We fit large panes in shopfronts, halls and stations, and we build our own handling machines. For places where no crane can stand, we need a mobile hydraulic glazing manipulator on outriggers that grips the glass by vacuum.

1. We want six machines a year.
2. It must handle panes of up to 400 kg, with the glass up to 2.5 m from the slewing centre.
3. It must hold the middle of the pane up to 2.2 m above the floor.
4. With the middle of the pane about 1.6 m up, it must push the pane 500 mm into an opening, straight and level.
5. The arm must slew 150° each way. The pane must tip through 100°, swing 35° each way and turn 180° each way in its own plane.
6. A pane of 3.5 x 1.6 m must still take the full grip.
7. If any one vacuum pump, hose or supply line fails, the rest must hold twice the pane's weight and the operator must be warned.
8. If power fails, the pane must stay where it is, and the crew must be able to set it down by hand.
9. It must set 25 panes on one charge, without site power.
10. It must drive itself between openings on finished indoor floors. Ready for travel, with the gripping gear taken off if need be, it must pass a 1.4 m wide opening.
11. The whole machine may weigh at most 2.8 t.

Our works has cutting, machining, welding, sheet-metal and paint shops. We also buy from foundries, forges, moulders, gear cutters, extruders, electronics assemblers and the hydraulics trade.

The designer's answer:

**What tips it**

The arm I arrive at puts the glass 2.80 m from the slew axis. The pane then gives 400 x 2.80 = 1,120 kg m, and about 550 kg of arm adds some 930. Spread over 2,870 kg of machine and pane, the centre of gravity lies 2,050 / 2,870 = 0.71 m out. Weight low in the base is therefore a function of this machine. With half the base's 1,330 kg, the same sum gives 0.93 m.

**Ballast that is also the frame**

A welded box with separate counterweights would need a jig, and the weights would have to be added anyway. I stack plate instead: a 25.4 mm floor plate, six chassis layers, eight ballast courses and a ground top plate, drawn together by eight M20 tie rods. Each layer is a plasma-cut S235 outline with jig-drilled holes. The cut-outs leave room for the power pack, side wheels and cables. Two ground rods line up the courses that bear the leg hinges.

**Legs that fold fore and aft**

Beams sliding out sideways would run through the power pack's bay. Four hinged legs, 1,160 mm from hinge to jack, stay outside it. They lock folded, at 43° and at 64° from the fore-and-aft line. The worst tipping edge, with both legs of one end at 64°, is 408 + 1,160 cos 64° = 916 mm from the axis, about 0.2 m beyond the centre of gravity.

Each leg is two 38.1 mm aluminium plates on turned posts, whose spigots carry the shear between them. The plates of one leg weigh about 60 kg; in steel they would weigh 175 kg, too much to swing comfortably by hand.

**A link under the boom**

One boom pivoted on the turret is simpler. From a pivot 0.91 m up, a 1.42 m boom would climb at 29° to hold a pane at 1.6 m. Pushing it in by 500 mm would also lift it by 280 mm. I put a link of two aluminium crescents between turret and boom. The boom can then lie level with the pane's middle between about 1.58 and 1.74 m, and its 600 mm telescope pushes straight in.

The lift cylinder, 80/45 at 200 bar, pulls 68.7 kN. Its shortest lever is 309 mm, so it gives 21 kN m where pane and arm need about 16. The pitch cylinder pulls 80 kN on at least 143 mm: 11.5 kN m against about 9.8 with the boom level and fully out.

At full pull, the lift rod pin bends between the crescents: 34.4 kN x 120 mm on a 50 mm pin is about 340 MPa. It is therefore 42CrMo4, hardened and ground. Keeper plates stop it from turning, so wear goes into the bush in the cylinder's eye.

**The telescope's worst moment**

The inner boom is 140 x 140 x 12.5 hollow section in S355, inside one of 180 x 180 x 10. At full stroke the loaded pads are only 272 mm apart. The 8.5 kN m at the mouth puts 31 kN on the tail and 38 kN on the mouth. Bending of the inner tube is a mild 36 MPa, but pads press its wall locally, where I estimate about 140 MPa.

The two tail pads on top are therefore 66 x 45 mm, reach almost to the tube's corners and sit in a welded frame on an undrilled wall. The others are round nylon pads. Shims set their play, and those at the mouth come out from outside. At a friction of 0.2 the pads drag with 14 kN; the cylinder pushes 28 kN.

**Turning the glass**

A cylinder and crank on the tilt joint would lose half its lever at 60° either side. Helical rotary actuators keep full torque throughout.

- **Tilt:** the glass is 635 mm from the axis, so the pane needs 2.5 kN m and the wrist about 0.7. The actuator gives 3.75.
- **Swing:** with the pane facing down and swung 40°, pane and frame need about 1.3 kN m. The actuator gives 1.7.
- **Roll:** a worm drive of 1.2 kN m holds itself. With the pane upright, it allows the centre of gravity to lie 1,200 / 3,924 = 0.3 m off the grip's centre. With the pane facing down and fully swung, the swing actuator allows only about 0.1 m.

**Slew**

A bought four-point ring has to take the 20 kN m; its maker's load curve must confirm that before it is ordered. Its inner circle of 24 M16 screws sees 4 x 20,000 / (0.57 x 24) = 5.8 kN at the worst screw. Accelerating to 6°/s in one second takes about 0.6 kN m; ring friction and a floor 1.5 % out of level add some 0.6. The drive gives 3 kN m, through a 17-tooth pinion on 85 internal teeth, and has a spring-applied brake.

**Two separate grips**

Eight pads rated at 300 kg hang on two circuits, each with its own pump, reservoir and valve. The outer four are on one and the inner four on the other, so either circuit keeps 1,200 kg of pad rating. Green shows only while both hold; either failing gives red and a sounder. Each pad has a ball valve, so that one off the glass can be shut.

If the inner circuit fails, each end of the spine carries 200 kg at 1,185 mm from the hub: 2.3 kN m, or 113 MPa in a 70 x 4 steel tube, with 7 mm of droop. An aluminium tube with 6 mm walls would droop 16 mm and lose strength at its root welds. The spine is steel; the bolted arms are aluminium.

**Power, hoses and cables**

Two 12.8 V, 100 Ah batteries in series feed a 3 kW power pack. Seven litres a minute at 200 bar is 2.3 kW of oil power. Counterbalance valves sit on the lift, pitch and telescope cylinders and on both wrist actuators, so no hose holds the load there. A hand pump behind a window with thumb screws, and detented overrides on the valves, set a pane down without power.

Oil, supply and signals cross the slew joint through a rotary union with a slip ring. The arm's hoses hang in free loops at the joints and are clamped only on the link. A sliding carrier would add another moving part.

**Made from flat stock**

At six machines a year I avoid patterns and dies. Steel plate is plasma- or laser-cut, aluminium plate is mostly routed, pins and posts are turned, and booms are sawn and welded. Holes that must line up across a fork are reamed after welding. Cylinders, ring, actuators, wheel drives, pads and the two electrical enclosures are bought.

**Building and servicing**

The power pack goes in first, then the layers. Ring, turntable and slew drive arrive as one bench-built unit. The legs are pinned before the tie rods are tightened. Turret, link with boom, vacuum unit, wrist and pad frame follow. The power pack slides out through a front hatch, the slew motor drops out with its pinion, and threaded dowels can be drawn to free the wrist actuators.

**Against the brief**

1. Six a year: met; no piece needs its own casting or moulding tool.
2. 400 kg at 2.5 m: met by the drives, at 2.80 m. Stability and the boom wall are to be proof-loaded.
3. Height 2.2 m: met, 2.53 m with the boom at its 47° limit.
4. Straight push: met, 600 mm.
5. Motions: met; slew 170° each way, tip 120°, swing 40° each way, turn 270° each way.
6. Pane size: met; the pads and arms cover about 3.15 x 1.40 m.
7. Grip: three times the load by pad rating; to be tested on upright and wet glass.
8. Power failure: holding and hand lowering are provided; to be tested.
9. 25 panes: an estimated 3 Ah each gives 33; to be tested.
10. Opening: met, 1,211 mm over the leg rollers' axles. The spine and centre arms come off with ten screws and eight push-in hoses. Driving is to be tested.
11. Mass: about 2,470 kg by adding up the groups, over my own 2,150 kg budget but inside 2.8 t; to be weighed.

Some weak spots stay open. The leg rollers clear the floor by only 14 mm when travelling, so ramps and sills are out. The buyer has yet to say whether the routes have any; if so, rollers and castors must sit higher. Twelve feet and four jacks must be screwed up before each move, and the machine travels only with the arm empty and drawn in over the rear. At one and a half times the load, the stability margin shrinks to about 65 mm. That sum puts all but arm and pane on the slew axis; the rear tray's offset, a floor out of level and the legs' bending must be worked in before the proof load. If they use the margin up, the base needs more ballast or the legs a smaller angle than 64°. The mouth pads run dry at about 12 MPa. Before release, I must check this against the nylon's limit for sliding and work out the wear; if either fails, the mouth needs larger pads, like the two on top of the tail.

design.py (build123d, millimetres) builds the pieces and their assembly, and ends with product, the parts list, where each made piece names the folder of its shop programs. Part 1 of 6:

FILE: design.py
"""Hydraulic glazing manipulator: stacked base on four legs, turret, crescent link, telescopic boom, wrist and a frame of eight vacuum pads."""

import math
from contextlib import contextmanager
from types import SimpleNamespace

from build123d import *


# ---------------------------------------------------------------- standards
PITCH = {3: 0.5, 4: 0.7, 5: 0.8, 6: 1, 8: 1.25, 10: 1.5, 12: 1.75, 16: 2, 20: 2.5, 24: 3}  # ISO 261, coarse
TAP_DRILL = {3: 2.5, 4: 3.3, 5: 4.2, 6: 5, 8: 6.8, 10: 8.5, 12: 10.2, 16: 14, 20: 17.5, 24: 21}
CLEAR = {3: 3.4, 4: 4.5, 5: 5.5, 6: 6.6, 8: 9, 10: 11, 12: 13.5, 16: 17.5, 20: 22, 24: 26}  # ISO 273, medium
CAP_HEAD = {3: (5.5, 2.5), 4: (7, 3), 5: (8.5, 4), 6: (10, 5), 8: (13, 6), 10: (16, 8), 12: (18, 10), 16: (24, 14), 20: (30, 17)}  # ISO 4762: head, key
SUNK_KEY = {4: 2.5, 5: 3, 6: 4, 8: 5, 10: 6, 12: 8}  # ISO 10642
SUNK_HEAD = 2.24  # ISO 10642: head over thread diameter
NUT = {8: (13, 6.8), 10: (16, 8.4), 20: (30, 18)}  # ISO 4032: across flats, height
WASHER = {6: (6.4, 12, 1.6), 10: (10.5, 20, 2), 16: (17, 30, 3), 20: (21, 37, 3)}  # ISO 7089: bore, outside, thickness
WIDE_WASHER = (13, 37, 3)  # ISO 7093, M12
DOWEL_L, DOWEL_PRESS, DOWEL_SLIP = 40, 0.002, 0.07  # ISO 8734, m6 in P7: tight by this share of its diameter; it slides in an actuator's shaft
PULL_THREAD = {12: (6, 12), 20: (10, 18)}  # ISO 8735: the extractor thread and its depth
BUSH_PRESS = 0.09  # a wrapped bush is this much larger than its H7 seat
CLINCH_HOLE = 5.4  # self-clinching nut M4
COUNTERBORE, WASHER_SEAT = {8: 15, 10: 18, 12: 20, 16: 26}, 33  # the wider one takes an M16 washer
PANEL_HOLE, GLAND_HOLE, LARGE_GLAND_HOLE, SOCKET_HOLE = 22.3, 16.3, 20.3, 32.3  # IEC 60947-5-1 devices, M16 and M20 glands, M32 sockets
PIPE, PIPE_PITCH = 13.16, 1.337  # G1/4
LEAD_IN = 0.8
T3, T5, T6, T10, T13, T16, T19, T25, T32, T38 = 3.04, 4.76, 6.35, 9.53, 12.7, 15.88, 19.05, 25.4, 31.75, 38.1  # stock plate
SHEET, SHEET_R = 1.9, 2  # enclosures: thickness, inner bend radius
SHIM = 1.9  # nominal: each shim is picked or ground to the gap that the weldment leaves

# ---------------------------------------------------------------- pose
SLEW, BOOM_DROP, TILT, SWING, ROLL = 64, 28, 13, -5, 7
LEG_FOLDED, LEG_MIDDLE, LEG_WIDE = 0, 43, 64  # where a leg locks, from the fore-and-aft line; in any mix of the last two, 1.5 times the rated load stands at full reach
LEG_SPREADS = (LEG_WIDE, LEG_MIDDLE, LEG_MIDDLE, LEG_MIDDLE)

# ---------------------------------------------------------------- base
BASE_X, BASE_Y, BASE_R, BASE_WALL = 550, 518, 110, 60  # half width, half depth
LAYER = T38
CHASSIS_LAYERS, BALLAST_LAYERS = 6, 8
POCKET_LAYERS, WINDOW_LAYERS = (1, 2, 3), (2, 3, 4, 5, 6)
CHASSIS_Z = 98
FLOOR_Z = CHASSIS_Z - T25
BALLAST_Z = CHASSIS_Z + CHASSIS_LAYERS * LAYER
TOP_Z = BALLAST_Z + (BALLAST_LAYERS - 1) * LAYER + T25  # the last course is thinner
TOP_T = 37.2  # ground on both faces, flat to 0.1 under the slewing ring
NECK_R = 32  # where the top plate's four necks run into its ring and its rim
DECK_Z = TOP_Z + TOP_T
DECK_TOP = DECK_Z + T6
HINGE_X, HINGE_Y = BASE_X - BASE_R, BASE_Y - BASE_R
HINGES = [(HINGE_X, HINGE_Y), (-HINGE_X, HINGE_Y), (-HINGE_X, -HINGE_Y), (HINGE_X, -HINGE_Y)]
BAY, BAY_R = 123, 20  # the chassis keeps this far from each leg hinge
TIE_RODS = [(k * x, y) for x, y in ((245, -488), (520, -250), (520, 230), (245, 488)) for k in (1, -1)]
TIE_ROD_L, TIE_ROD_Z = 620, FLOOR_Z + 1
HINGE_LAYERS, HINGE_HOLE, HINGE_PASS = 2, 40.5, 43  # the two lowest ballast courses bear the hinge pins; the others clear them
GUIDES, GUIDE_D, GUIDE_L = [(k * 520, 265) for k in (1, -1)], 20, 325  # they line those courses and the chassis up with the floor plate
HATCH_X, HATCH_W, HATCH_H = 215, 590, 300  # half the opening in the front, through which the power pack slides out, and its cover
HATCH_SCREW_X, HATCH_SCREW_Z = 280, [CHASSIS_Z + (k + 0.5) * LAYER for k in (0, CHASSIS_LAYERS - 1)]
WINDOW_Y = (-222, 290)
PANE_Y, PANE_Z = (-335, 345), (398, 598)
PANE_SCREW_Y = (-315, 325)
PANE_SCREW_Z = [BALLAST_Z + (k + 0.5) * LAYER for k in (WINDOW_LAYERS[0], WINDOW_LAYERS[-1])]
WELL_X, WELL_Y, WELL_WALL = 455, (-128, 188), 38
WHEEL_Y, WHEEL_Z = sum(WELL_Y) / 2, CHASSIS_Z + 1.5 * LAYER
WHEEL_D, WHEEL_W, WHEEL_SEAT, WHEEL_PILOT = 305, 75, 18, 20  # with the feet screwed up, the three wheels stand 15 below the rollers and 20 below the castors
WHEEL_SCREW_Y = (-45, 45)  # a pair in each axle layer
POCKET_X, POCKET_Y = 490, (-210, -145)
DECK_EDGE = 10  # the deck covers the rear half
PACK_AXIS_Z, PUMP_SCREWS, TANK_SCREWS = 120, [(x, z) for x in (-66, 66) for z in (-66, 66)], [(x, z) for x in (-68, 68) for z in (-42, 42)]
PACK_X, PACK_FEET, MOUNT_H = 55, [(x, y) for x in (-100, 100) for y in (-200, 200)], 20  # power pack
LEVER_D, LEVER_SEAT, LEVER_SCREW, LEVER_RISE, LEVER_REACH = 16, (140, -75, 205), 30, 175, 260  # the hand pump's lever ends behind the right window

# ---------------------------------------------------------------- legs
LEG_L, LEG_R, LEG_Z, POST_L, POST_D = 1160, 110, 126, 119, 36
POST_SPIGOT, POST_SINK, SPIGOT_PLAY = 30, 16, 0.05  # every post stands in a bore of each plate, and carries the shear between them
LEG_TOP_Z = LEG_Z + T38 + POST_L
POSTS = [(x, y) for x in (285, 567, 850) for y in (-80, 80)]
FEET_X, FOOT_D, FOOT_H = (185, 567, 985), 125, 190
CASTOR_X, CASTOR_DROP, CASTOR_TRAIL = 850, 64, 28
HINGE_D, HINGE_END, HINGE_BUSH = 40, 32, (44, 53, 26, 2)  # bush: outside, flange, length, flange thickness
COLLAR_D, COLLAR_H = 90, LEG_Z - HINGE_BUSH[3] - CHASSIS_Z  # faced to suit the height of the stacked plates
HINGE_CAP_D, CAP_T = 70, 8
LOCK_R, LOCK_D, LOCK_L, LOCK_KNOB = 80, 20, 90, 70  # beside each hinge, with index holes round it
LOCK_GUIDE, LOCK_HOLE = 20.5, 21
SWITCH_H, SWITCH_SCREWS = 12, [(-40, 0), (40, 0)]  # under the two working holes of each leg
TIP_D, TIP_SPIGOT, TIP_BORE, TIP_HOLE = 85, 70, 50, 58
WEAR_SCREWS = [(-70, 62), (-70, -62), (55, 80), (55, -80), (195, 22), (195, -22)]
TIP_PLATE_SCREWS = [(x, y) for x in (-64, 64) for y in (-64, 64)]
ROLLER_X, ROLLER_Z, ROLLER_D, ROLLER_W, ROLLER_AXLE = 268, 72, 110, 35, 15
ROLLER_SCREWS_X = (238, 330)
SHOE, JACK_TOP, JACK_THREAD = 160, 200, 48
BALL_D, BALL_Z, SOCKET_TOP = 26, 42, 52  # the shoe stands still on a ball while its jack turns
LOAD_CELL_D, LOAD_CELL_TOP, LOAD_CELL_PLUG = 66, 46, (0, 50, 36)  # each ball's socket weighs what its jack bears
CLIPS_X, CLIP_Y, CLIP_REACH, CLIP_T, CELL_LEAD_D = (150, 680, 1025), 33, 12, 1.2, 4  # its lead runs under the leg

# ---------------------------------------------------------------- tray
TRAY_X, TRAY_Y, TRAY_Z, TRAY_TOP = (-420, 350), -885, 341, 592
TRAY_DECK = TRAY_Z + T19
TRAY_BACK = -BASE_Y - T13
TRAY_SCREWS_X = (-370, 290)
TRAY_SCREWS_Z = [BALLAST_Z + (k + 0.5) * LAYER for k in (2, 5)]
DIVIDER_X, DIVIDER_TOP = 62, 565
STEER_Y, STEER_Z, STEER_HOLE = -765, TRAY_Z - 20, 92
STEER_SCREWS = [(x, y) for x in (-42, 42) for y in (-62, 62)]
STEER_PCD, DRIVE_PCD = 62, 90
DRIVE_Z, DRIVE_D, DRIVE_W, DRIVE_RIM, FORK_X = 142.5, 280, 100, 208, -62
BATTERY = (229, 138, 195)
PLUS_POST, MINUS_POST, POST_H = (-88, 40), (88, 40), 16  # the plus post is the thicker
BATTERY_X, BATTERY_YS, BATTERY_SEAT = 205, (-789, -651), 4
HOLD_DOWN_Y = (-870, -570)
CONTROLLER_AT = (-215, 465)
RATING_PLATE, RATING_AT, RATING_SCREWS = (72, 48), (-285, 555), [(-14, 10), (14, -10)]
ACCESS_AT, ACCESS_D, ACCESS_COVER, ACCESS_SCREWS = (-732, 412), 50, 84, [(x, y) for x in (-31, 31) for y in (-31, 31)]  # in the gusset, at the steering motor's end
DIVIDER_SCREWS, FLOOR_SCREWS = [(-848, 527), (-848, 471)], [(-105, -852), (325, -870)]
JUNCTION = SimpleNamespace(w=205, l=250, h=110, y=-652, z=452, hinge=-1, locks=[(0, 55)], switch=(-25, -35))
CABLE_WAYS_X, CABLE_WAY_Z = (-60, -20), [BALLAST_Z + (k + 0.5) * LAYER for k in (2, 3, 4, 5)]  # through the rear ballast, one for each power cable
LINER_D, LINER_BORE, LINER_OUT = 20, 17, 3
MAIN_FUSE, MAIN_FUSE_AT = (70, 36, 26), (-652, 480)

# ---------------------------------------------------------------- slew
RING_Z, RING_OD, RACE_D, RING_H, RING_STEP = DECK_Z, 720, 628, 82, 10
OUTER_PCD, INNER_PCD, RING_SCREWS = 684, 570, 24  # grade 10.9; all heads look down into the base, where a torque wrench reaches them through the windows
RING_SINK, RING_DOWEL, WRENCH_HOLE = 16, 12, 44  # slewing brings each inner screw over the wrench hole
DOWEL_SLOT = (RING_DOWEL + 3, RING_DOWEL + 0.06, DOWEL_L / 2 + 2)  # length, width, depth: it takes up the scatter between a bought ring's two dowel holes
GREASE_Z, GREASE_HOLE = 38, 18  # slewing brings a hole in the skirt before each of the race's nipples
UNION_D, UNION_PILOT, UNION_FLATS, UNION_PORTS = 88, 100, 76, 28  # pressure, return and both slew lines, and a slip ring
UNION_SCREWS, CARRIER_D, CARRIER_PCD = [(x, y) for x in (-58, 58) for y in (-58, 58)], 160, 132
MODULE, RING_TEETH, PINION_TEETH, PINION_W = 6, 85, 17, 52
PINION_X = -MODULE * (RING_TEETH - PINION_TEETH) / 2
PINION_Z = RING_Z + RING_STEP + 1
BACKLASH = 0.4
MOTOR_SHAFT, KEY_W, KEY_H, KEY_OUT, KEY_L = 32, 10, 8, 3, 50  # DIN 6885
KEYWAY_W, KEYWAY_TO = KEY_W + 0.08, MOTOR_SHAFT / 2 + KEY_OUT + 0.3
MOTOR_PILOT, MOTOR_NOSE, MOTOR_SCREWS = 125, 33, [(x, y) for x in (-57, 57) for y in (-57, 57)]  # the motor shifts to set the backlash, and drops out with its pinion

# ---------------------------------------------------------------- turret: x along the arm, -y its right side
DRUM_D, SKIRT_SCREWS = 790, 8
TABLE_R = DRUM_D / 2 - T3 - 0.25
TABLE_Z = RING_Z + RING_H
TABLE_TOP = TABLE_Z + T25
SKIRT_H = TABLE_TOP - DECK_TOP - 10
BEAM_X, BEAM_W, BEAM_H, BEAM_L = 185, 140, 82, 560
BEAM_SCREWS = [(x, k * y) for x, y in ((40, 245), (-35, 165)) for k in (1, -1)]
BEAM_SINK, BEAM_DOWEL, BEAM_STUD_Z = 48, 16, 25
CHEEK_Y, CHEEK_Z, CHEEK_TOP, CHEEK_BACK = 85, TABLE_TOP + BEAM_H, 1020, -310
CHEEK_SCREWS_X = (-40, 40)
CHEEK_OUT = CHEEK_Y + T32
TAIL_END, TAIL_FRONT = -698, -190
TAIL_SCREWS = [(-280, 925), (-280, 978), (-247, 951), (-214, 925)]
TAIL_DOWELS, TAIL_DOWEL = [(-280, 873), (-214, 981)], 20  # they carry the lift cylinder's pull without slip
TAIL_END_Z = (875, 935)
STAY_SCREWS = [(-555, 872), (-330, 965)]
MOUNT_PLATE = (400, 850, 1340)  # width, bottom, top
CABINET = SimpleNamespace(w=500, l=480, h=190, z=1146, hinge=1, locks=[(-180, -226), (180, -226)], switch=(-100, -185))
CABINET_SCREWS = [(x, y) for x in (-160, 160) for y in (-170, 170)]
PANEL_GAP = 10
VALVE_Y, VALVE_SECTIONS, VALVE_PITCH, VALVE_FIRST = -228, 7, 42, -45
VALVE_SCREWS = [(x, y) for x in (-40, 80) for y in (-20, 20)]
SECTION_SCREWS = [(x, y) for x in (-13, 13) for y in (-42, 42)]
VALVE_DECK, VALVE_H, VALVE_PORT_Y, FERRULE_H = 100, 85, 26, 45
CARTRIDGES_X, CARTRIDGE_Z, COIL_Z, COIL_END, COIL_SOCKET = (-30, 20, 70), 42, 32, -95, (-90, 26)  # the socket: its face, and its height over the coil's axis

# ---------------------------------------------------------------- link
LIFT_PIVOT, BOOM_PIVOT = (448, 913), (957, 1645)
LIFT_RANGE, PITCH_RANGE = (-34, 46), (-76, 29)  # up is positive
LIFT_ANCHOR, LIFT_PIN, PITCH_ANCHOR = (-630, 919), (417, 1360), (628, 1178)
PIVOT_D, PIVOT_BUSH, PIVOT_CAP_D = 50, (55, 65, 30, 2.5), 92
LINK_Y = CHEEK_OUT + PIVOT_BUSH[3] + 0.25
LINK_OUT = LINK_Y + T32
LINK_SPACERS, SPACER_D = [(414, 1462), (520, 992)], 32
CRESCENT = [(*LIFT_PIVOT, 72), (*PITCH_ANCHOR, 68), (700, 1312, -77), (880, 1268, -250), (*BOOM_PIVOT, 66), (715, 1295, 385)]
CRESCENT_POCKETS, POCKET_DEPTH = [[(574, 1512, 40), (548, 1335, 46)], [(505, 1160, 42), (488, 1070, 38)]], 10
CRESCENT_TAPS = [(375, 1286), (421, 1222), (562, 1038), (634, 1418), (694, 1480), (777, 1594)]
PIN_D, PIN_BUSH = 35, (39, 47, 26, 2)
SMALL_PIN_D, LIFT_PIN_D, PITCH_PIN_D = 30, 50, 45  # the rod and anchor pins have ends of PIN_D for their keeper plates and clips
ANCHOR_BUSH = (55, 65, 18, 2.5)
KEEPER_D, KEEPER_SCREW, PIN_FLAT, ROD_PIN_END = 66, 52, 11.5, 14  # a screwed plate on a flat at each end keeps such a pin from turning
CLIP_WIRE, SMALL_CLIP_WIRE, PIN_END = 4, 2.5, 11
LIFT_KEEPER, PITCH_KEEPER, ANCHOR_KEEPER, REACH_KEEPER = -90, -76, 200, -90  # which way the R-clips of these pins point; a keeper plate's screw lies a quarter turn on
LINK_SENSOR = (690, 1560)  # on the left crescent
LINK_VALVE, TRUNNION_TAPS = (690, 1540, 125), (72, 6)  # on the right crescent: x, z, slope; round the pitch trunnions: circle, count
HOSE_D, CLAMP_HOSES, CLAMP_PITCH, CLAMP_ROWS, CLAMP_SCREW, CLAMP_H = 14, 4, 22, (14, 32), 56, 46
LINK_CLAMPS = [(520, 1250, 8), (838, 1625, 50)]  # x, z, slope
SPREADERS = [(262, -212, 1742, 104), (400, -221, 1945, -38)]  # x, y, z, heading: clamps that ride on the bundle, clear of the boom
LIFT = SimpleNamespace(bore=80, rod=45, tube=95, pin=LIFT_PIN_D, seat=55, boss=42, eye=50, back=44, base=22, gland=48, piston=45, stroke=575, closed=785, valve=130, valve_h=22, transducers=(15, 55))
PITCH_RAM = SimpleNamespace(bore=80, rod=36, tube=95, pin=PITCH_PIN_D, seat=50, boss=37, eye=50, back=-190, base=22, gland=48, piston=45, stroke=390, closed=356, valve=120, valve_h=22, transducers=())
REACH_RAM = SimpleNamespace(bore=60, rod=40, tube=72, pin=SMALL_PIN_D, seat=SMALL_PIN_D + 0.1, boss=28, eye=30, back=30, base=28, gland=50, piston=45, stroke=600, closed=958, valve=110, valve_h=18, transducers=())

# ---------------------------------------------------------------- boom: x along it from the trunnions
OUTER_W, OUTER_H, INNER_W, INNER_H = 180, 180, 140, 140  # EN 10210
OUTER_WALL, INNER_WALL, CORNER = 10, 12.5, 1.5  # hot-finished section: its outer radius is 1.5 walls
OUTER_X, INNER_X = (-700, 268), (-444, 520)
TAIL_BEVEL = 35  # the inner boom's loaded top wall reaches back over the anchor pin
SIDE_OUT = OUTER_W / 2 + T13
PITCH_LUG, REACH_ANCHOR, TAIL_EAR = (-205, -128), -670, (-668, 168)
REACH_OUT = 200
REACH_PIN = REACH_ANCHOR + REACH_RAM.closed + REACH_OUT
TRUNNION_D, TRUNNION_SPIGOT = 80, 60
WEAR_D, WEAR_HOLE, WEAR_SPIGOT, WEAR_Y = 49, 49.5, 25, 33  # round pads of oil-filled nylon, which run dry; pairs straddle the tube's seam
WEAR_PLAY = 0.4  # set, and set again as the pads wear, by the shim behind each
WEAR_T = (OUTER_H - INNER_H) / 2 - OUTER_WALL - WEAR_PLAY - SHIM
MOUTH_PAD_X, TAIL_PADS_X = 220, (-452, -360, -395, -395)  # top, bottom and sides; 272 between the loaded pads at full stroke
TOP_PAD, TOP_PAD_Y, PAD_FRAME = (66, 45, 5), 28.5, (82, 118, 6)  # the loaded tail pads reach to the tube's corners, and lie in a welded frame on an unbroken wall
MOUTH_SCREWS, COVER_SCREWS = [(x, y) for x in (-34, 34) for y in (-60, 60)], [(x, y) for x in (-108, -42, 24) for y in (-40, 40)]
SHELF_X, SHELF_Z, SHELF_SLOTS = -414, 205, [(148, k * y) for y in (112, 140, 168) for k in (1, -1)]
RAIL_AT, RAIL_H, RAIL_FEET = (-150, -60), 45, [(-95, 0), (95, 0)]
BOOM_VALVE, BOOM_VALVE_PORTS = (-455, 150), [(-11, 0), (11, 0)]
SENSOR_X, SENSOR_FOOT, SENSOR_ROD, SENSOR_ROD_L = (-640, 60), 24, 18, 940
SENSOR_Z = OUTER_H / 2 + SENSOR_FOOT
SENSOR_SCREWS = [(x, y) for x in (-610, 30) for y in (-30, 30)]
VACUUM = SimpleNamespace(w=380, l=316, h=336)
GABLE, WALL_INSET, VACUUM_RIM = 26, 4, 85
BEACONS, GAUGES = [(45, 266), (45, 182)], [(-125, 272), (135, 152)]
POWER_SWITCH, CELL_GAUGE = (-55, 182), (-125, 182)
COUPLER_AT, CORD_AT, INLET_AT, ENCODER_INLET = (27, 125), (-88, 134), (-110, 50), (-40, 50)
PENDANT_OUTLET, CORD_EYE_Z = (-79, 222), 14
BUZZER_AT = (22, 50)  # in the left wall
LID_HANDLES, HANDLE_L, HANDLE_H = [(-112, y) for y in (-100, 100)], 96, 22
VENT_AT, SIDE_HOLES = (-105, 48), [(-128, 322), (128, 322), (-90, 195), (25, 235), (32, 168), (135, 105)]
SLOT_AT, SLOT_L, SLOT_SCREWS = (-25, 218), 130, [(0, 30), (0, -50)]
PUMPS, TANKS = [(-62, y) for y in (-122, 122)], [(92, y) for y in (-122, 122)]
PUMP_FEET, TANK_FEET = [(-62, 0), (62, 0)], [(-25, 0), (25, 0)]
CELL, CELL_X, STRAP_Y, CHARGER = (151, 65, 95), 72, 48, (64, 44, 30)
CHARGER_Y, VACUUM_FUSES, VACUUM_FUSES_Y = -18, (64, 30, 30), 24
MANIFOLD, MANIFOLD_X = (120, 110, T32), -78
MANIFOLD_SCREWS, GALLERY_Y, MANIFOLD_PORTS = [(-45, 0), (45, 0)], 32, (-40, 0, 40)

# ---------------------------------------------------------------- wrist
TILT_AXIS, SWING_X = (665, -60), 228
# Helical actuators; l is half the length over the flanges. At 200 bar and 60 %, tilt takes 655 cm3 (a 165 piston on a 100 shaft, 48 of travel) and swing 200 cm3 (130 on 90, 29 of travel).
TILTER = SimpleNamespace(r=98, l=120, foot=108, shaft=100, flange=160, screws=(125, 8, 22.5), dowels=(125, 2, 0), torque=3750, turn=120)
SWINGER = SimpleNamespace(r=82, l=88, foot=92, shaft=90, flange=130, screws=(100, 6, 0), dowels=(100, 2, 90), torque=1700, turn=80)
FLANGE_PILOT, FLANGE_DOWEL = 20, 12
PORT_PAD_X, PORT_PAD_H, HOLDING_H, HOLDING_SCREWS = 20, 4, 30, [(-22, 0), (22, 0)]  # a counterbalance valve is screwed straight onto each actuator's ports
FORK_IN, YOKE_IN = TILTER.l + SHIM, SWINGER.l + SHIM
FORK_OUT, YOKE_OUT = FORK_IN + T19, YOKE_IN + T19
FOOT_SCREWS = [(y, z) for y in (-48, 48) for z in (-58, 0, 58)]
HEAD_Z = (-112, 135)
HEAD_FRONT = INNER_X[1] + T19
YOKE_W = 170
BLOCK_SCREWS, HEAD_VALVE, YOKE_VALVE = [(-30, 0), (30, 0)], (582, 2), 147
ROLL_D, ROLL_H, ROLL_PCD, ROLL_SCREW_ANGLES = 260, 68, 236, (62, 109, 156, 204, 251, 298)
HUB_PCD, HUB_SPIGOT = 160, 100  # frame flange: 8 x M12
AIR_SLOT, AIR_INLET, AIR_OUTLET, AIR_GROOVE = 28, 6.5, (15, 20), (12.7, 15)  # both vacuum lines pass through a swivel in the roll drive's bore

# ---------------------------------------------------------------- pad frame: x toward the glass, y along the spine
TUBE, TUBE_WALL, SPINE_WALL = 70, 6, 4  # the arms are aluminium, the welded spine is steel
HUB, ROOT_SCREW, ROOT_MIDDLE = 320, 122, (0, TUBE / 2 + T38 / 2)
FRAME_X = SWINGER.foot + T16 + ROLL_H + T38 + TUBE / 2
SPINE_Y = 1345
ARM_START, CENTRE_ARM_END, END_ARM_END = TUBE / 2 + 1, 675, 545
CENTRE_ARM_SCREWS, CRUSH_L = (72, 138), TUBE - 2 * TUBE_WALL - 0.1  # sawn to suit the tube
KNUCKLE_PIN, KNUCKLE_FLANK = 135, TUBE / 2 + 9.5
KNUCKLE_SCREWS = [(a * KNUCKLE_FLANK, b * v) for a in (-1, 1) for b in (-1, 1) for v in (58, 160)] + [(-KNUCKLE_PIN, b * KNUCKLE_FLANK) for b in (-1, 1)]
KNUCKLE_PINS = [(0, KNUCKLE_PIN), (0, -KNUCKLE_PIN), (-KNUCKLE_PIN, 0)]
DETENT_D, DETENT_HOLE, INDEX_HOLE, DETENT_OUT = 10, 10.2, 10.9, 0.44  # the pin's sprung ball stands 1.5 proud and sinks as it passes a hole; drawn lower
KNUCKLE_HOLES = [(-45 * k, 0) for k in range(3)]
SPLITTER_SCREWS, SPLITTER_PORTS, SPLITTER_H, SPLITTER_Z = [(-62, 0), (62, 0)], (-24, -8, 8, 24), 36, 10
AIR_HOSE_D, AIR_HOSE_Z = 10, T38 - AIR_GROOVE[1] + 5  # each feed lies wholly in its groove of the hub, under the roll motor's sweep
ARM_TIE, SPINE_TIE, TIE_BAND = 250, 786, (4.8, 1.3)  # the pads' hoses are tied down until they are outside that sweep
SPINE_INDEX = [SPINE_Y - KNUCKLE_PIN - 60 * k for k in range(7)]
SPINE_PAD, CENTRE_PADS, END_PADS = 570, (585, 400), (345, 475)
SLEEVE, SLEEVE_WALL, SLEEVE_R, SLEEVE_L = 80, 4, 10, 125
SLIDE_TAPE = 0.75  # its gauge is picked to suit the tubes
SWIVEL_Z, SADDLE_Z, LUG_Y, LUG_W, LUG_DROP = -84, -115, 22.5, 40, 24
SWIVEL_D, SPRING_X, SPRING_D, SPRING_WIRE, SPRING_SEAT = 12, 56, 23, 3, 3
SPRING_COILS, SPRING_FREE = 8, 84
SPRING_L = -SLEEVE / 2 - T10 - SADDLE_Z + 2 * SPRING_SEAT
PAD_SCREWS = [(x, y) for x in (-62, 62) for y in (-50, 50)]
PAD_L, PAD_W, PAD_R, PAD_T, SEAL_H, PAD_PORT = 415, 232, 45, 14, 34, (150, 45)
ELBOW_Z, ELBOW_OUT = 30, 22  # of each pad's port
COCK_FLATS, COCK_BORE, COCK_BALL, COCK_Z, COCK_L, COCK_STEM = 20, 5.5, 12, 14, 48, 6  # the ball valve that shuts off a pad which is not on the glass

# ---------------------------------------------------------------- control cabinet, inside
BOARD_L, BOARD_W, BOARD_T, BOARD_AT, STANDOFF_H = 170, 110, 1.6, (-95, -70), 10
COIL_PLUGS, SUPPLY_PLUG, DATA_PLUGS = [(14.5 * (k - 4.5), -39) for k in range(10)], (-68, 39), [(22, 39), (58, 39)]
BOARD_HOLES = [(x, y) for x in (-80, 0, 80) for y in (-50, 50)]
MODULES = {"Converter": ((129, 98, 38), (-95, 85)), "Safety relay": ((100, 45, 110), (65, 120)), "Radio receiver": ((110, 70, 35), (65, 35)),
           "Fuse block": ((100, 45, 40), (65, -45)), "Terminal strip": ((110, 40, 35), (75, -120))}
CONTROLLER, CONTACTOR, BRANCH_FUSES, ISOLATOR = (170, 105, 62), (70, 55, 60), (90, 36, 22), (60, 40, 55)
WAYS = {"Converter": 5, "Safety relay": 6, "Radio receiver": 6, "Fuse block": 8, "Terminal strip": 12, "Motor controller": 12}
GLANDS = [(200 - 39 * k, h) for k in range(5) for h in (103, 150)] + [(-17, 133)]  # up from the middle, out from the back
SOCKETS = [(-115, 141), (-186, 141)]
LID_DROP, LID_GAP = 24, 1.5
DOOR_GAP, DOOR_LAP, DOOR_PLAY, GASKET, DOOR_PIN, DOOR_RIM = 4, 16, 1.5, (7, 6), 4, 6  # the gasket, width and thickness, is squeezed to the gap


# ================================================================ features
HOLES = []  # kind, size, depth, sink and place of each hole in the piece built last
FLIP, UP, DOWN = Rot(180, 0, 0), (0, 0, 1), (0, 0, -1)


def facing(origin, x_dir, z_dir):
    return Location(Plane(origin=origin, x_dir=x_dir, z_dir=z_dir))


def spots(points, way=(0, 0, 1)):
    """Places on a face; way points out of the material."""
    return [Location(Plane(origin=p, z_dir=way)) for p in points]


def on_top(points, z):
    return spots([(x, y, z) for x, y in points])


def underneath(points, z=0):
    return spots([(x, y, z) for x, y in points], (0, 0, -1))


def polar(radius, angle):
    return radius * math.cos(math.radians(angle)), radius * math.sin(math.radians(angle))


def circle_of(diameter, count, start=0.0):
    return [polar(diameter / 2, start + k * 360 / count) for k in range(count)]


def along(at, offsets):
    return [(at[0] + x, at[1] + y) for x, y in offsets]


def from_pivot(points):
    return [(p[0] - LIFT_PIVOT[0], p[1] - LIFT_PIVOT[1], *p[2:]) for p in points]


def both_sides(corners):
    """The right half of an outline, followed by its mirror image."""
    return corners + [(-c[0], *c[1:]) for c in reversed(corners)]


def joined(runs):
    """A face from straight runs (start, end) and the arcs (middle point, or None) that follow them."""
    edges = []
    for (start, end, middle), (following, _, _) in zip(runs, runs[1:] + runs[:1]):
        if (end - start).length > 1e-6:
            edges.append(Edge.make_line(start, end))
        if middle is not None:
            edges.append(Edge.make_three_point_arc(end, middle, following))
    face = Face(Wire(edges))
    return face if face.normal_at().Z > 0 else -face


class Outline(BaseSketchObject):
    """A polygon of (x, y) or (x, y, corner radius)."""

    def __init__(self, corners, mode=Mode.ADD):
        points, rounds = [Vector(c[0], c[1]) for c in corners], []
        for k, corner in enumerate(corners):
            p, r = points[k], corner[2] if len(corner) > 2 else 0
            a, b = (points[k - 1] - p).normalized(), (points[(k + 1) % len(points)] - p).normalized()
            half = math.acos(a.dot(b)) / 2
            rounds.append((p + a * (r / math.tan(half)), p + (a + b).normalized() * (r / math.sin(half) - r) if r else None, p + b * (r / math.tan(half))))
        super().__init__(joined([(rounds[k - 1][2], rounds[k][0], rounds[k][1]) for k in range(len(rounds))]), mode=mode)


class Belt(BaseSketchObject):
    """The outline of a belt laid anticlockwise round circles (x, y, radius); a negative radius is a hollow."""

    def __init__(self, circles, mode=Mode.ADD):
        normals = []
        for (x0, y0, r0), (x1, y1, r1) in zip(circles, circles[1:] + circles[:1]):
            normals.append(math.atan2(y1 - y0, x1 - x0) - math.acos((r0 - r1) / math.hypot(x1 - x0, y1 - y0)))
        touch = lambda c, angle: Vector(c[0] + c[2] * math.cos(angle), c[1] + c[2] * math.sin(angle))
        runs = []
        for k, normal in enumerate(normals):
            circle = circles[(k + 1) % len(circles)]
            turn = (normals[(k + 1) % len(circles)] - normal) % math.tau - math.tau * (circle[2] < 0)
            runs.append((touch(circles[k], normal), touch(circle, normal), touch(circle, normal + turn / 2) if circle[2] else None))
        super().__init__(joined(runs), mode=mode)


def revolved(profile, mode=Mode.ADD, at=(Location(),)):
    """Revolves (radius, z) points about z at each place."""
    solid = Solid.revolve(Face(Wire.make_polygon([(r, 0, z) for r, z in profile])), 360, Axis.Z)
    add([place * solid for place in at], mode=mode)


def round_bar(d, start, end, mode=Mode.ADD):
    way = Vector(end) - Vector(start)
    add(Solid.make_cylinder(d / 2, way.length, Plane(origin=start, z_dir=way)), mode=mode)


def block(x, y, z, mode=Mode.ADD):
    add(Solid.make_box(x[1] - x[0], y[1] - y[0], z[1] - z[0], Plane((x[0], y[0], z[0]))), mode=mode)


def hexagon(flats, z0, z1, mode=Mode.ADD):
    add(Solid.extrude(Face(Wire.make_polygon([(x, y, z0) for x, y in circle_of(flats / math.cos(math.pi / 6), 6)])), (0, 0, z1 - z0)), mode=mode)


def sink_holes(kind, at, size, depth, wall, sink=0.0):
    HOLES.extend(SimpleNamespace(kind=kind, size=size, depth=depth, sink=sink, mouth=2 * wall[0][0], at=place.position, way=Plane(place).z_dir) for place in at)
    revolved([(0, 0), *wall], Mode.SUBTRACT, at)


def holes(at, d, depth):
    sink_holes("plain", at, d, depth, [(d / 2, 0), (d / 2, -depth), (0, -depth)])


def reamed(at, d, depth):
    sink_holes("fit", at, d, depth, [(d / 2, 0), (d / 2, -depth), (0, -depth)])


def reamed_blind(at, d, depth):
    sink_holes("blind fit", at, d, depth, [(d / 2, 0), (d / 2, -depth), (d / 2 - 0.25, -depth), (0, -depth - 0.3 * (d - 0.5))])


def slotted(at, length, width, depth):
    """A blind slot along y, milled to size."""
    HOLES.append(SimpleNamespace(kind="slot", size=width, depth=depth, sink=0.0, mouth=length, at=at.position, way=Plane(at).z_dir))
    with BuildSketch(Plane.XY.offset(at.position.Z)) as slot, Locations((at.position.X, at.position.Y)):
        SlotOverall(length, width, rotation=90)
    extrude(slot.sketch, amount=depth, dir=-Plane(at).z_dir, mode=Mode.SUBTRACT)


def tapped_through(at, size, depth):
    sink_holes("thread", at, size, depth, [(size / 2, 0), (size / 2, -depth), (0, -depth)])


def seats(at, d, depth):
    """Bores with a lead-in."""
    sink_holes("seat", at, d, depth, [(d / 2 + LEAD_IN, 0), (d / 2, -LEAD_IN), (d / 2, -depth), (0, -depth)], LEAD_IN)


def tapped(at, size, depth):
    """Blind threads, with the tap drill three pitches deeper and its point."""
    core, floor = TAP_DRILL[size] / 2, depth + 3 * PITCH[size]
    sink_holes("blind thread", at, size, depth, [(size / 2, 0), (size / 2, -depth), (core, -depth), (core, -floor), (0, -floor - 0.6 * core)])


def counterbored(at, size, sink, depth, mouth=None):
    wide, clear = (mouth or COUNTERBORE[size]) / 2, CLEAR[size] / 2
    sink_holes("counterbore", at, size, depth, [(wide, 0), (wide, -sink), (clear, -sink), (clear, -depth), (0, -depth)], sink)


def countersunk(at, size, depth, below=0.0):
    wide, clear = SUNK_HEAD * size / 2 + below, CLEAR[size] / 2
    sink_holes("countersink", at, size, depth, [(wide, 0), (clear, clear - wide), (clear, -depth), (0, -depth)], wide - clear)


def chamfered_bar(d, z0, z1, edge=1.0):
    revolved([(0, z0), (d / 2 - edge, z0), (d / 2, z0 + edge), (d / 2, z1 - edge), (d / 2 - edge, z1), (0, z1)])


def gear_outline(teeth, root, tip, play):
    """Involute teeth of 20 degrees between two radii, the first on +x; each is play thinner at the pitch circle."""
    pitch = MODULE * teeth / 2
    base = pitch * math.cos(math.radians(20))
    involute = lambda r: math.tan(a := math.acos(min(base / r, 1))) - a
    half = lambda r: math.degrees((math.pi * MODULE / 2 - play) / (2 * pitch) + involute(pitch) - involute(r))
    foot, edges = max(base, root), []
    for k in range(teeth):
        middle, following = k * 360 / teeth, (k + 1) * 360 / teeth
        flank = lambda side: [polar(r, middle + side * half(r)) for r in (foot, (foot + tip) / 2, tip)]
        edges += [Edge.make_three_point_arc(*flank(-1)), Edge.make_line(flank(-1)[2], flank(1)[2]), Edge.make_three_point_arc(*flank(1)[::-1])]
        left, right, run_out = middle + half(foot), following - half(foot), 3 * (root < base)
        edges.append(Edge.make_line(polar(root, left + run_out), polar(root, right - run_out)))
        for angle, end in ((left, left + run_out), (right, right - run_out)) if run_out else ():  # the hob's root fillets
            edges += [Edge.make_line(polar(foot, angle), polar(root + MODULE / 2, angle)), Edge.make_tangent_arc(polar(root + MODULE / 2, angle), polar(-1, angle), polar(root, end))]
    add(Face(Wire(edges)))


# ================================================================ standard parts
def make_cap_screw(size, length):
    head, key = CAP_HEAD[size]
    with BuildPart() as screw:
        revolved([(0, -length), (size / 2 - 0.4, -length), (size / 2, 0.4 - length), (size / 2, 0), (head / 2, 0), (head / 2, 0.9 * size), (0.44 * head, size), (0, size)])
        hexagon(key, 0.45 * size, size, Mode.SUBTRACT)
    return screw.part


def make_sunk_screw(size, length):
    with BuildPart() as screw:
        revolved([(0, -length), (size / 2 - 0.4, -length), (size / 2, 0.4 - length), (size / 2, -(SUNK_HEAD - 1) * size / 2), (SUNK_HEAD * size / 2, 0), (0, 0)])
        hexagon(SUNK_KEY[size], -0.44 * size, 0, Mode.SUBTRACT)
    return screw.part


def make_nut(size):
    flats, height = NUT[size]
    with BuildPart() as nut:
        hexagon(flats, 0, height)
        revolved([(size / 2, 0), (flats / 2, 0), (0.58 * flats, 0.1 * height), (0.58 * flats, 0.9 * height), (flats / 2, height), (size / 2, height)], Mode.INTERSECT)
    return nut.part


def make_washer(sizes):
    bore, outside, thick = sizes
    with BuildPart() as washer:
        revolved([(bore / 2, 0), (outside / 2, 0), (outside / 2, thick), (bore / 2, thick)])
    return washer.part


def make_dowel(d):
    """Its middle lies on z = 0."""
    with BuildPart() as dowel:
        chamfered_bar(d * (1 + DOWEL_PRESS), -DOWEL_L / 2, DOWEL_L / 2)
    return dowel.part


def make_pull_dowel(d):
    """Its extractor thread looks up."""
    with BuildPart() as dowel:
        add(make_dowel(d))
        tapped(on_top([(0, 0)], DOWEL_L / 2), *PULL_THREAD[d])
    return dowel.part


def make_threaded_rod(size, length):
    with BuildPart() as rod:
        chamfered_bar(size, -length, 0, 0.6)
    return rod.part


def make_bush(bore, sizes):
    """Flanged composite bush: the flange lies on z = 0."""
    outside, flange, length, thick = sizes
    r = (outside + BUSH_PRESS) / 2
    with BuildPart() as bush:
        revolved([(bore / 2, thick), (bore / 2, thick - length), (r - 0.5, thick - length), (r, thick - length + 1.2), (r, 0), (flange / 2, 0), (flange / 2, thick)])
    return bush.part


def make_eye_bush(c):
    """Plain composite bush in a cylinder's eye; its middle lies on z = 0."""
    r = (c.seat + BUSH_PRESS) / 2
    half = [(c.pin / 2, -c.eye / 2), (r - 0.5, -c.eye / 2), (r, 1.2 - c.eye / 2)]
    with BuildPart() as bush:
        revolved(half + [(x, -z) for x, z in reversed(half)])
    return bush.part


def clip_sizes(wire, pin):
    """The radii of an R-clip's grip, bends and loop, the centre of a bend, and the centre of its loop."""
    grip, bend, loop, y = (pin + wire) / 2 + 0.05, 0.4 * pin, 0.36 * pin, 0.62 * pin
    x = math.sqrt((grip + bend) ** 2 - y**2)
    return grip, bend, loop, x, y, -x - math.sqrt((bend + loop) ** 2 - (y - loop) ** 2)


def keeper(pin_at, turn):
    """The screw of a rod pin's keeper plate."""
    return along(pin_at, [polar(KEEPER_SCREW, turn + 90)])[0]


def clip_loop(pin_at, turn, pin):
    """The middle of the loop of a pin's clip."""
    _, _, loop, _, _, back = clip_sizes(CLIP_WIRE, pin)
    return along(pin_at, [polar(math.hypot(back, loop), turn + math.degrees(math.atan2(loop, back)))])[0]


def make_r_clip(wire, pin):
    """DIN 11024 clip as fitted: the pin runs along z, the straight leg lies in its cross hole on the x axis."""
    grip, bend, loop, x, y, back = clip_sizes(wire, pin)
    f, g, tip = loop / (loop + bend), grip / (grip + bend), 1.05 * pin
    with BuildPart() as clip:
        with BuildLine() as path:
            Line((tip, 0), (back, 0))
            a = TangentArc((back, 0), (back - f * (x + back), loop + f * (y - loop)), tangent=(-1, 0))
            b = TangentArc(a @ 1, (-g * x, g * y), tangent=a % 1)
            c = TangentArc(b @ 1, (g * x, g * y), tangent=b % 1)
            TangentArc(c @ 1, (x + 0.77 * bend, y - 0.64 * bend), tangent=c % 1)
        with BuildSketch(Plane((tip, 0, 0), z_dir=(-1, 0, 0))):
            Circle(wire / 2)
        sweep(path=path.line)
    return clip.part


def make_detent_pin(grip):
    """Pin with a pull ring, and a sprung ball behind its grip; its shoulder seats on z = 0."""
    d, length = DETENT_D, grip + DETENT_D
    with BuildPart() as pin:
        revolved([(0, -length), (d / 2 - 1.5, -length), (d / 2 - 0.03, 2 - length), (d / 2 - 0.03, 0), (0.75 * d, 0), (0.75 * d, 3), (0.4 * d, 4), (0.4 * d, 12), (0, 12)])
        with Locations(Location((0, 0, 21), (90, 0, 0))):
            Torus(13, 1.5)
        with Locations((0, d / 2 + DETENT_OUT - 2, -grip - 1.6)):
            Sphere(2)
    return pin.part


def make_eye_bolt():
    """DIN 580 M16."""
    with BuildPart() as bolt:
        revolved([(0, -27), (7, -27), (8, -26), (8, 0), (17.5, 0), (17.5, 5), (4, 12), (0, 12)])
        with Locations(Location((0, 0, 30.5), (90, 0, 0))):
            Torus(24.5, 6.5)
    return bolt.part


def make_shoulder_bolt(d, grip, size, thread, head, height, key):
    """Its head's underside lies on z = 0."""
    with BuildPart() as bolt:
        revolved([(0, -grip - thread), (size / 2 - 1, -grip - thread), (size / 2, 1 - grip - thread), (size / 2, -grip), (d / 2 - 0.025, -grip), (d / 2 - 0.025, 0), (head / 2, 0), (head / 2, height - 1), (head / 2 - 1, height), (0, height)])
        hexagon(key, height * 0.3, height, Mode.SUBTRACT)
    return bolt.part


def make_thumb_screw():
    """Its collar lies on z = 0; its knurl is left plain."""
    with BuildPart() as screw:
        revolved([(0, -16), (2.6, -16), (3, -15.6), (3, 0), (7, 0), (7, 4), (9, 5), (9, 11), (8, 12), (0, 12)])
    return screw.part


def make_cable_clip():
    """P-clip: its screw stands on the origin, its lead runs along x."""
    r = CELL_LEAD_D / 2 + CLIP_T
    with BuildPart() as clip:
        block((-5, 5), (-CLIP_REACH, 6), (0, 2 * CLIP_T))
        round_bar(2 * r, (-5, -CLIP_REACH, r), (5, -CLIP_REACH, r))
        round_bar(CELL_LEAD_D, (-5, -CLIP_REACH, r), (5, -CLIP_REACH, r), Mode.SUBTRACT)
        holes(on_top([(0, 0)], 2 * CLIP_T), CLEAR[5], 2 * CLIP_T)
    return clip.part


def make_clinch_nut():
    """Its shoulder lies on z = 0. Its knurl cuts into the sheet; drawn as a tight shank."""
    r = CLINCH_HOLE / 2 + 0.04
    with BuildPart() as nut:
        revolved([(2, -1.4), (r, -1.4), (r, 0), (3.95, 0), (3.95, 2), (2, 2)])
    return nut.part


def make_panel_nut(d):
    with BuildPart() as nut:
        hexagon(d + 5, 0, 5)
        round_bar(d, (0, 0, 0), (0, 0, 5), Mode.SUBTRACT)
    return nut.part

def make_module(sizes, terminals):
    """An electrical unit with two fixing ears and a row of screw terminals."""
    length, width, height = sizes
    with BuildPart() as module:
        block((-length / 2, length / 2), (-width / 2, width / 2), (0, height))
        chamfer(module.faces().sort_by(Axis.Z)[-1].edges(), 2)
        block((-length / 2 - 18, length / 2 + 18), (-10, 10), (0, 3))
        holes(on_top(module_ears(sizes), 3), CLEAR[4], 3)
        step = (length - 16) / terminals
        block((8 - length / 2, length / 2 - 8), (4 - width / 2, 18 - width / 2), (height, height + 9))
        holes(on_top([((k - (terminals - 1) / 2) * step, 11 - width / 2) for k in range(terminals)], height + 9), 6, 4)
    return module.part


def module_ears(sizes):
    return [(k * (sizes[0] / 2 + 10), 0) for k in (-1, 1)]


# ================================================================ base
def leg_swing():
    """How far a leg turns from the diagonal before it meets the chassis."""
    x, y = BASE_R - BAY_R, BAY + BAY_R
    return 45 + math.degrees(math.atan2(y, x) - math.asin((LEG_R + BAY_R) / math.hypot(x, y)))


def leg_angle(k, spread):
    x, y = HINGES[k]
    return math.copysign(90, y) - math.copysign(spread, x * y)


LEG_ANGLES = [leg_angle(k, spread) for k, spread in enumerate(LEG_SPREADS)]
LEG_SWITCHES = [Pos(*HINGES[k], 0) * Rot(0, 0, leg_angle(k, (LEG_MIDDLE + LEG_WIDE) / 2)) * Pos(0, LOCK_R, 0) * FLIP for k in range(4)]


def leg_range(k):
    off = (LEG_ANGLES[k] - 45 - 90 * k + 180) % 360 - 180
    return -leg_swing() - off, leg_swing() - off


def index_holes():
    return [along(HINGES[k], [polar(LOCK_R, leg_angle(k, spread) + 90)])[0] for k in range(4) for spread in (LEG_FOLDED, LEG_MIDDLE, LEG_WIDE)]


def hatch_opening():
    with Locations((0, BASE_Y)):
        Rectangle(2 * HATCH_X, 3 * BASE_WALL, mode=Mode.SUBTRACT)


WELL = [(BASE_X, WELL_Y[0], 5), (WELL_X, WELL_Y[0], 10), (WELL_X, WELL_Y[1], 10), (BASE_X, WELL_Y[1], 5)]


def make_floor_plate():
    with BuildPart() as plate:
        with BuildSketch():
            Outline(both_sides([(BASE_X, -BASE_Y, BASE_R), *WELL, (BASE_X, BASE_Y, BASE_R)]))
            for x0, x1, y0, y1 in ((-405, -75, -235, 235), (185, 405, -235, 235), (-10, 120, -165, 165), (-270, 270, 265, 450), (-270, 270, -450, -265)):
                Outline([(x0, y0, 25), (x1, y0, 25), (x1, y1, 25), (x0, y1, 25)], Mode.SUBTRACT)
        extrude(amount=T25)
        tapped_through(on_top(TIE_RODS, T25), 20, T25)
        holes(on_top(HINGES, T25), HINGE_END, T25)
        holes(on_top(index_holes(), T25), LOCK_HOLE, T25)
        reamed(on_top(GUIDES, T25), GUIDE_D, T25)
        tapped([switch * spot for switch in LEG_SWITCHES for spot in on_top(SWITCH_SCREWS, 0)], 5, 10)
        tapped_through(on_top(along((PACK_X, 0), PACK_FEET), T25), 8, T25)
    return plate.part


def chassis_layer(pocket):
    x, y = HINGE_X - BAY, HINGE_Y - BAY
    notch = [(BASE_X, POCKET_Y[0], 5), (POCKET_X, POCKET_Y[0], 8), (POCKET_X, POCKET_Y[1], 8), (BASE_X, POCKET_Y[1], 5)] if pocket else []
    with BuildPart() as layer:
        with BuildSketch():
            Outline(both_sides([(x, -BASE_Y, BAY_R), (x, -y, 12), (BASE_X, -y, BAY_R), *notch, *WELL, (BASE_X, y, BAY_R), (x, y, 12), (x, BASE_Y, BAY_R)]))
            room = [(195, BASE_Y - 35, 10), (210, BASE_Y - BASE_WALL, 10), (x - 32, BASE_Y - BASE_WALL, 15), (x - 32, y - 32, 15), (WELL_X - WELL_WALL, y - 32, 15)]
            Outline(both_sides([(a, -b, r) for a, b, r in room] + room[::-1]), Mode.SUBTRACT)
            hatch_opening()
        extrude(amount=LAYER)
        holes(on_top(TIE_RODS, LAYER), CLEAR[20], LAYER)
        reamed(on_top(GUIDES, LAYER), GUIDE_D, LAYER)
        for k in (1, -1):
            if pocket:
                holes(spots([(k * WELL_X, WHEEL_Y, LAYER / 2)], (k, 0, 0)), WHEEL_PILOT, WELL_WALL)
                holes(spots([(k * WELL_X, WHEEL_Y + y, LAYER / 2) for y in WHEEL_SCREW_Y], (k, 0, 0)), CLEAR[12], WELL_WALL)
            else:
                tapped(spots([(k * HATCH_SCREW_X, BASE_Y, LAYER / 2)], (0, 1, 0)), 6, 12)
    return layer.part


def make_chassis_layer():
    return chassis_layer(False)


def make_axle_layer():
    return chassis_layer(True)


def ballast_layer(y0, y1, bears_hinges=False, thick=LAYER):
    x, y = BASE_X - BASE_WALL, BASE_Y - BASE_WALL
    room = [(HINGE_X - 48, y, 12), (HINGE_X - 48, HINGE_Y - 48, 48), (x, HINGE_Y - 48, 12)] if bears_hinges else [(x, y, BASE_R - BASE_WALL)]
    with BuildPart() as layer:
        with BuildSketch():
            RectangleRounded(2 * BASE_X, 2 * BASE_Y, BASE_R)
            Outline(both_sides([(a, -b, r) for a, b, r in room] + room[::-1]), Mode.SUBTRACT)
            with Locations((0, (y0 + y1) / 2)):
                Rectangle(3 * BASE_X, y1 - y0, mode=Mode.INTERSECT)
            if bears_hinges:
                hatch_opening()
        extrude(amount=thick)
        holes(on_top([p for p in TIE_RODS if y0 < p[1] < y1], thick), CLEAR[20], thick)
        if bears_hinges:
            holes(on_top(HINGES, thick), HINGE_HOLE, thick)
            reamed(on_top(GUIDES, thick), GUIDE_D, thick)
        if y1 - y0 < 2 * BASE_Y:
            for k in (1, -1):
                tapped(spots([(k * BASE_X, y, LAYER / 2) for y in PANE_SCREW_Y if y0 < y < y1], (k, 0, 0)), 6, 14)
        if y1 < 0:
            tapped(spots([(x, -BASE_Y, LAYER / 2) for x in TRAY_SCREWS_X], (0, -1, 0)), 12, 22)
            holes(spots([(x, -BASE_Y, LAYER / 2) for x in CABLE_WAYS_X], (0, -1, 0)), LINER_D, BASE_WALL)
    return layer.part


def make_hinge_ring():
    return ballast_layer(-2 * BASE_Y, 2 * BASE_Y, True)


def make_ballast_ring():
    return ballast_layer(-2 * BASE_Y, 2 * BASE_Y, thick=T25)


def make_rear_ballast():
    return ballast_layer(-2 * BASE_Y, WINDOW_Y[0])


def make_front_ballast():
    return ballast_layer(WINDOW_Y[1], 2 * BASE_Y)


def make_cable_liner():
    return make_spacer(LINER_D - 0.1, LINER_BORE, BASE_WALL + T13 + 2 * LINER_OUT)


def make_guide_rod():
    with BuildPart() as rod:
        chamfered_bar(GUIDE_D - 0.03, 0, GUIDE_L, 2)
    return rod.part


def hatch_screws():
    return [(k * HATCH_SCREW_X, z - CHASSIS_Z) for k in (1, -1) for z in HATCH_SCREW_Z]


def make_hatch_cover():
    with BuildPart() as cover:
        with BuildSketch():
            Outline(both_sides([(HATCH_W / 2, 2, 8), (HATCH_W / 2, 2 + HATCH_H, 8)]))
        extrude(amount=SHEET)
        holes(on_top(hatch_screws(), SHEET), CLEAR[6], SHEET)
    return cover.part


def make_leg_switch():
    with BuildPart() as switch:
        block((-47, 47), (-13, 13), (0, SWITCH_H))
        chamfer(switch.edges().filter_by(Axis.Z), 3)
        holes(on_top(SWITCH_SCREWS, SWITCH_H), CLEAR[5], SWITCH_H)
    return switch.part


def ring_screws(pcd, turn=0):
    return circle_of(pcd, RING_SCREWS, turn + 180 / RING_SCREWS)


def ring_dowels(pcd, turn=0):
    return circle_of(pcd, 2, turn + 90)


def ring_dowel_seats(at, thick):
    """The first dowel locates the ring in a reamed hole; the second only clocks it, in a slot that points at the first."""
    reamed(at[:1], RING_DOWEL, thick)
    slotted(at[1], *DOWEL_SLOT)


def top_plate_hold_downs():
    """Under the outer ring: they hold the plate on the router."""
    return circle_of(OUTER_PCD, 4, 45)


def make_top_plate():
    with BuildPart() as plate:
        with BuildSketch():
            RectangleRounded(2 * BASE_X, 2 * BASE_Y, BASE_R)
            for a in (1, -1):
                for b in (1, -1):
                    opening = [(452, 70, NECK_R), (452, 345, 15), (378, 345, 20), (378, 450, 15), (50, 450, NECK_R), (50, 392, NECK_R), (270, 316, 330), (392, 70, NECK_R)]
                    Outline([(a * x, b * y, r) for x, y, r in opening], Mode.SUBTRACT)
                for y0, y1 in ((50, 190), (270, 350)):  # hand slots, as wide as the torch needs
                    with Locations((a * 506, (y0 + y1) / 2)):
                        SlotOverall(y1 - y0, 47, rotation=90, mode=Mode.SUBTRACT)
            Outline([(85, -100, 30), (-260, -100, 15), (-215, -290, 140), (290, -290, 260), (290, 290, 260), (-215, 290, 140), (-260, 100, 15), (85, 100, 30)], Mode.SUBTRACT)
            with Locations((INNER_PCD / 2, 0)):
                Circle(WRENCH_HOLE / 2, mode=Mode.SUBTRACT)
        extrude(amount=TOP_T)
        holes(on_top([(PINION_X, 0)], TOP_T), MOTOR_PILOT + 2, TOP_T)
        tapped(underneath(along((PINION_X, 0), MOTOR_SCREWS)), 12, 27)
        holes(on_top([(0, 0)], TOP_T), UNION_PILOT + 2, TOP_T)
        tapped(underneath(UNION_SCREWS), 10, 24)
        holes(on_top(ring_screws(OUTER_PCD), TOP_T), CLEAR[16], TOP_T)
        ring_dowel_seats(on_top(ring_dowels(OUTER_PCD), TOP_T), TOP_T)
        holes(on_top(top_plate_hold_downs(), TOP_T), CLEAR[6], TOP_T)
        holes(on_top(TIE_RODS, TOP_T), CLEAR[20], TOP_T)
        holes(on_top(HINGES, TOP_T), HINGE_PASS, TOP_T)
    return plate.part


def make_deck():
    with BuildPart() as deck:
        with BuildSketch():
            Outline(both_sides([(BASE_X - 1, 1 - BASE_Y, BASE_R - 1), (BASE_X - 1, DECK_EDGE, 5)]))
            Circle(RING_OD / 2 + 3, mode=Mode.SUBTRACT)
        extrude(amount=T6)
        holes(on_top([p for p in TIE_RODS if p[1] < 0], T6), CLEAR[20], T6)
        holes(on_top([p for p in HINGES if p[1] < 0], T6), HINGE_PASS, T6)
    return deck.part


def pane_screws():
    return [(y - sum(PANE_Y) / 2, z - sum(PANE_Z) / 2) for y in PANE_SCREW_Y for z in PANE_SCREW_Z]


def make_window_pane():
    with BuildPart() as pane:
        with BuildSketch():
            RectangleRounded(PANE_Y[1] - PANE_Y[0], PANE_Z[1] - PANE_Z[0], 8)
        extrude(amount=T5)
        holes(on_top(pane_screws(), T5), 7, T5)
    return pane.part


def wheel_screws():
    return [(y, k * LAYER) for y in WHEEL_SCREW_Y for k in range(len(POCKET_LAYERS))]


def make_wheel_drive():
    """Motor, brake and planetary gear inside a side wheel."""
    pilot = WHEEL_PILOT / 2 - 0.05
    with BuildPart() as drive:
        block((-62, 62), (-30, 2 * LAYER + 17), (0, WHEEL_SEAT))
        revolved([(6.5, 0), (6.5, -12), (pilot - 1, -12), (pilot, -11), (pilot, 0), (28, 0), (28, WHEEL_SEAT + 6), (95, WHEEL_SEAT + 6), (95, 66), (0, 66), (0, 0)])
        tapped_through(underneath(wheel_screws()), 12, WHEEL_SEAT)
    return drive.part


def make_side_wheel():
    r, z0, z1 = WHEEL_D / 2, WHEEL_SEAT + 1, WHEEL_SEAT + 1 + WHEEL_W
    with BuildPart() as wheel:
        revolved([(28.05, z0), (r - 6, z0), (r, z0 + 6), (r, z1 - 8), (r - 6, z1 - 2), (r - 16, z1 - 2), (r - 18, z1), (r - 26, z1), (r - 30, z1 - 16), (r - 45, z1 - 20), (36, z1 - 14), (32, z1 - 6), (0, z1 - 6),
                  (0, 66.2), (95.05, 66.2), (95.05, z0 + 4.8), (28.05, z0 + 4.8)])
        hexagon(30, z1 - 6, z1 + 2)
    return wheel.part


def make_rubber_mount():
    with BuildPart() as mount:
        revolved([(0, -20), (4, -20), (4, 0), (20, 0), (20, MOUNT_H), (4, MOUNT_H), (4, MOUNT_H + 20), (0, MOUNT_H + 20)])
    return mount.part


def pack_screws(pattern, y):
    return spots([(x, y, PACK_AXIS_Z + z) for x, z in pattern], (0, -1, 0))


def lever_screw():
    x, y, z = LEVER_SEAT
    return spots([(x, y - 15, z + LEVER_SCREW)], (0, -1, 0))[0]


def make_pump_block():
    """Centre block of the power pack, with gear pump, relief valve, hand pump and foot."""
    with BuildPart() as pack:
        block((-125, 125), (-225, 225), (0, 5))
        block((-80, 80), (-110, -40), (5, 205))
        tapped_through(pack_screws(PUMP_SCREWS, -110), 8, 18)
        counterbored(pack_screws(TANK_SCREWS, -110), 8, 10, 70)
        for x in (-40, 40):
            round_bar(26, (x, -75, 205), (x, -75, 230))
        round_bar(30, (80, -75, 150), (125, -75, 150))
        round_bar(36, (80, -75, 90), (152, -75, 90))  # hand pump, to set a pane down without power
        x, y, z = LEVER_SEAT
        round_bar(22, (x, y, 90), (x, y, z))
        block((x - 15, x + 15), (y - 15, y + 15), (z - 5, z + 50))  # socket of its lever
        holes(on_top([(x, y)], z + 50), LEVER_D + 0.1, 50)
        tapped_through([lever_screw()], 6, 8)
        holes(on_top(PACK_FEET, 5), CLEAR[8], 5)
    return pack.part


def make_pump_lever():
    """Its foot stands on the origin."""
    with BuildPart() as lever:
        with BuildLine() as path:
            FilletPolyline((0, 0, 0), (0, 0, LEVER_RISE), (LEVER_REACH - 50, 0, LEVER_RISE), radius=50)
        with BuildSketch():
            Circle(LEVER_D / 2)
        sweep(path=path.line)
        round_bar(26, (LEVER_REACH - 100, 0, LEVER_RISE), (LEVER_REACH, 0, LEVER_RISE))  # grip
        holes(spots([(0, -LEVER_D / 2, LEVER_SCREW)], (0, -1, 0)), CLEAR[6], LEVER_D)
    return lever.part


def make_pump_motor():
    with BuildPart() as motor:
        block((-80, 80), (-120, -110), (PACK_AXIS_Z - 80, PACK_AXIS_Z + 80))
        round_bar(152, (0, -120, PACK_AXIS_Z), (0, -340, PACK_AXIS_Z))
        round_bar(140, (0, -340, PACK_AXIS_Z), (0, -385, PACK_AXIS_Z))
        holes(pack_screws(PUMP_SCREWS, -120), CLEAR[8], 10)
        for x in (-25, 25):
            round_bar(12, (x, -315, 180), (x, -315, 215))
        block((-50, 50), (-295, -185), (170, 245))  # speed controller
    return motor.part


def make_oil_tank():
    with BuildPart() as tank:
        block((-140, 140), (20, 400), (45, 255))
        fillet(tank.edges().filter_by(Axis.Y), 25)
        block((-80, 80), (-40, -30), (PACK_AXIS_Z - 80, PACK_AXIS_Z + 80))
        round_bar(130, (0, -30, PACK_AXIS_Z), (0, 20, PACK_AXIS_Z))
        with BuildSketch(Plane.XZ.offset(-397)) as room, Locations((0, 150)):
            RectangleRounded(274, 190, 22)
        extrude(room.sketch, amount=374, mode=Mode.SUBTRACT)
        round_bar(120, (0, -40, PACK_AXIS_Z), (0, 23, PACK_AXIS_Z), Mode.SUBTRACT)
        tapped_through(pack_screws(TANK_SCREWS, -40), 8, 10)
        round_bar(36, (75, 399, 215), (75, 465, 215))
        round_bar(50, (75, 465, 190), (75, 465, 258))  # filler and breather; like the next three, right behind the hatch
        round_bar(76, (-65, 399, 170), (-65, 495, 170))  # return filter
        block((8, 28), (399, 412), (110, 235))  # level glass
        round_bar(20, (75, 399, 68), (75, 418, 68))  # drain
    return tank.part
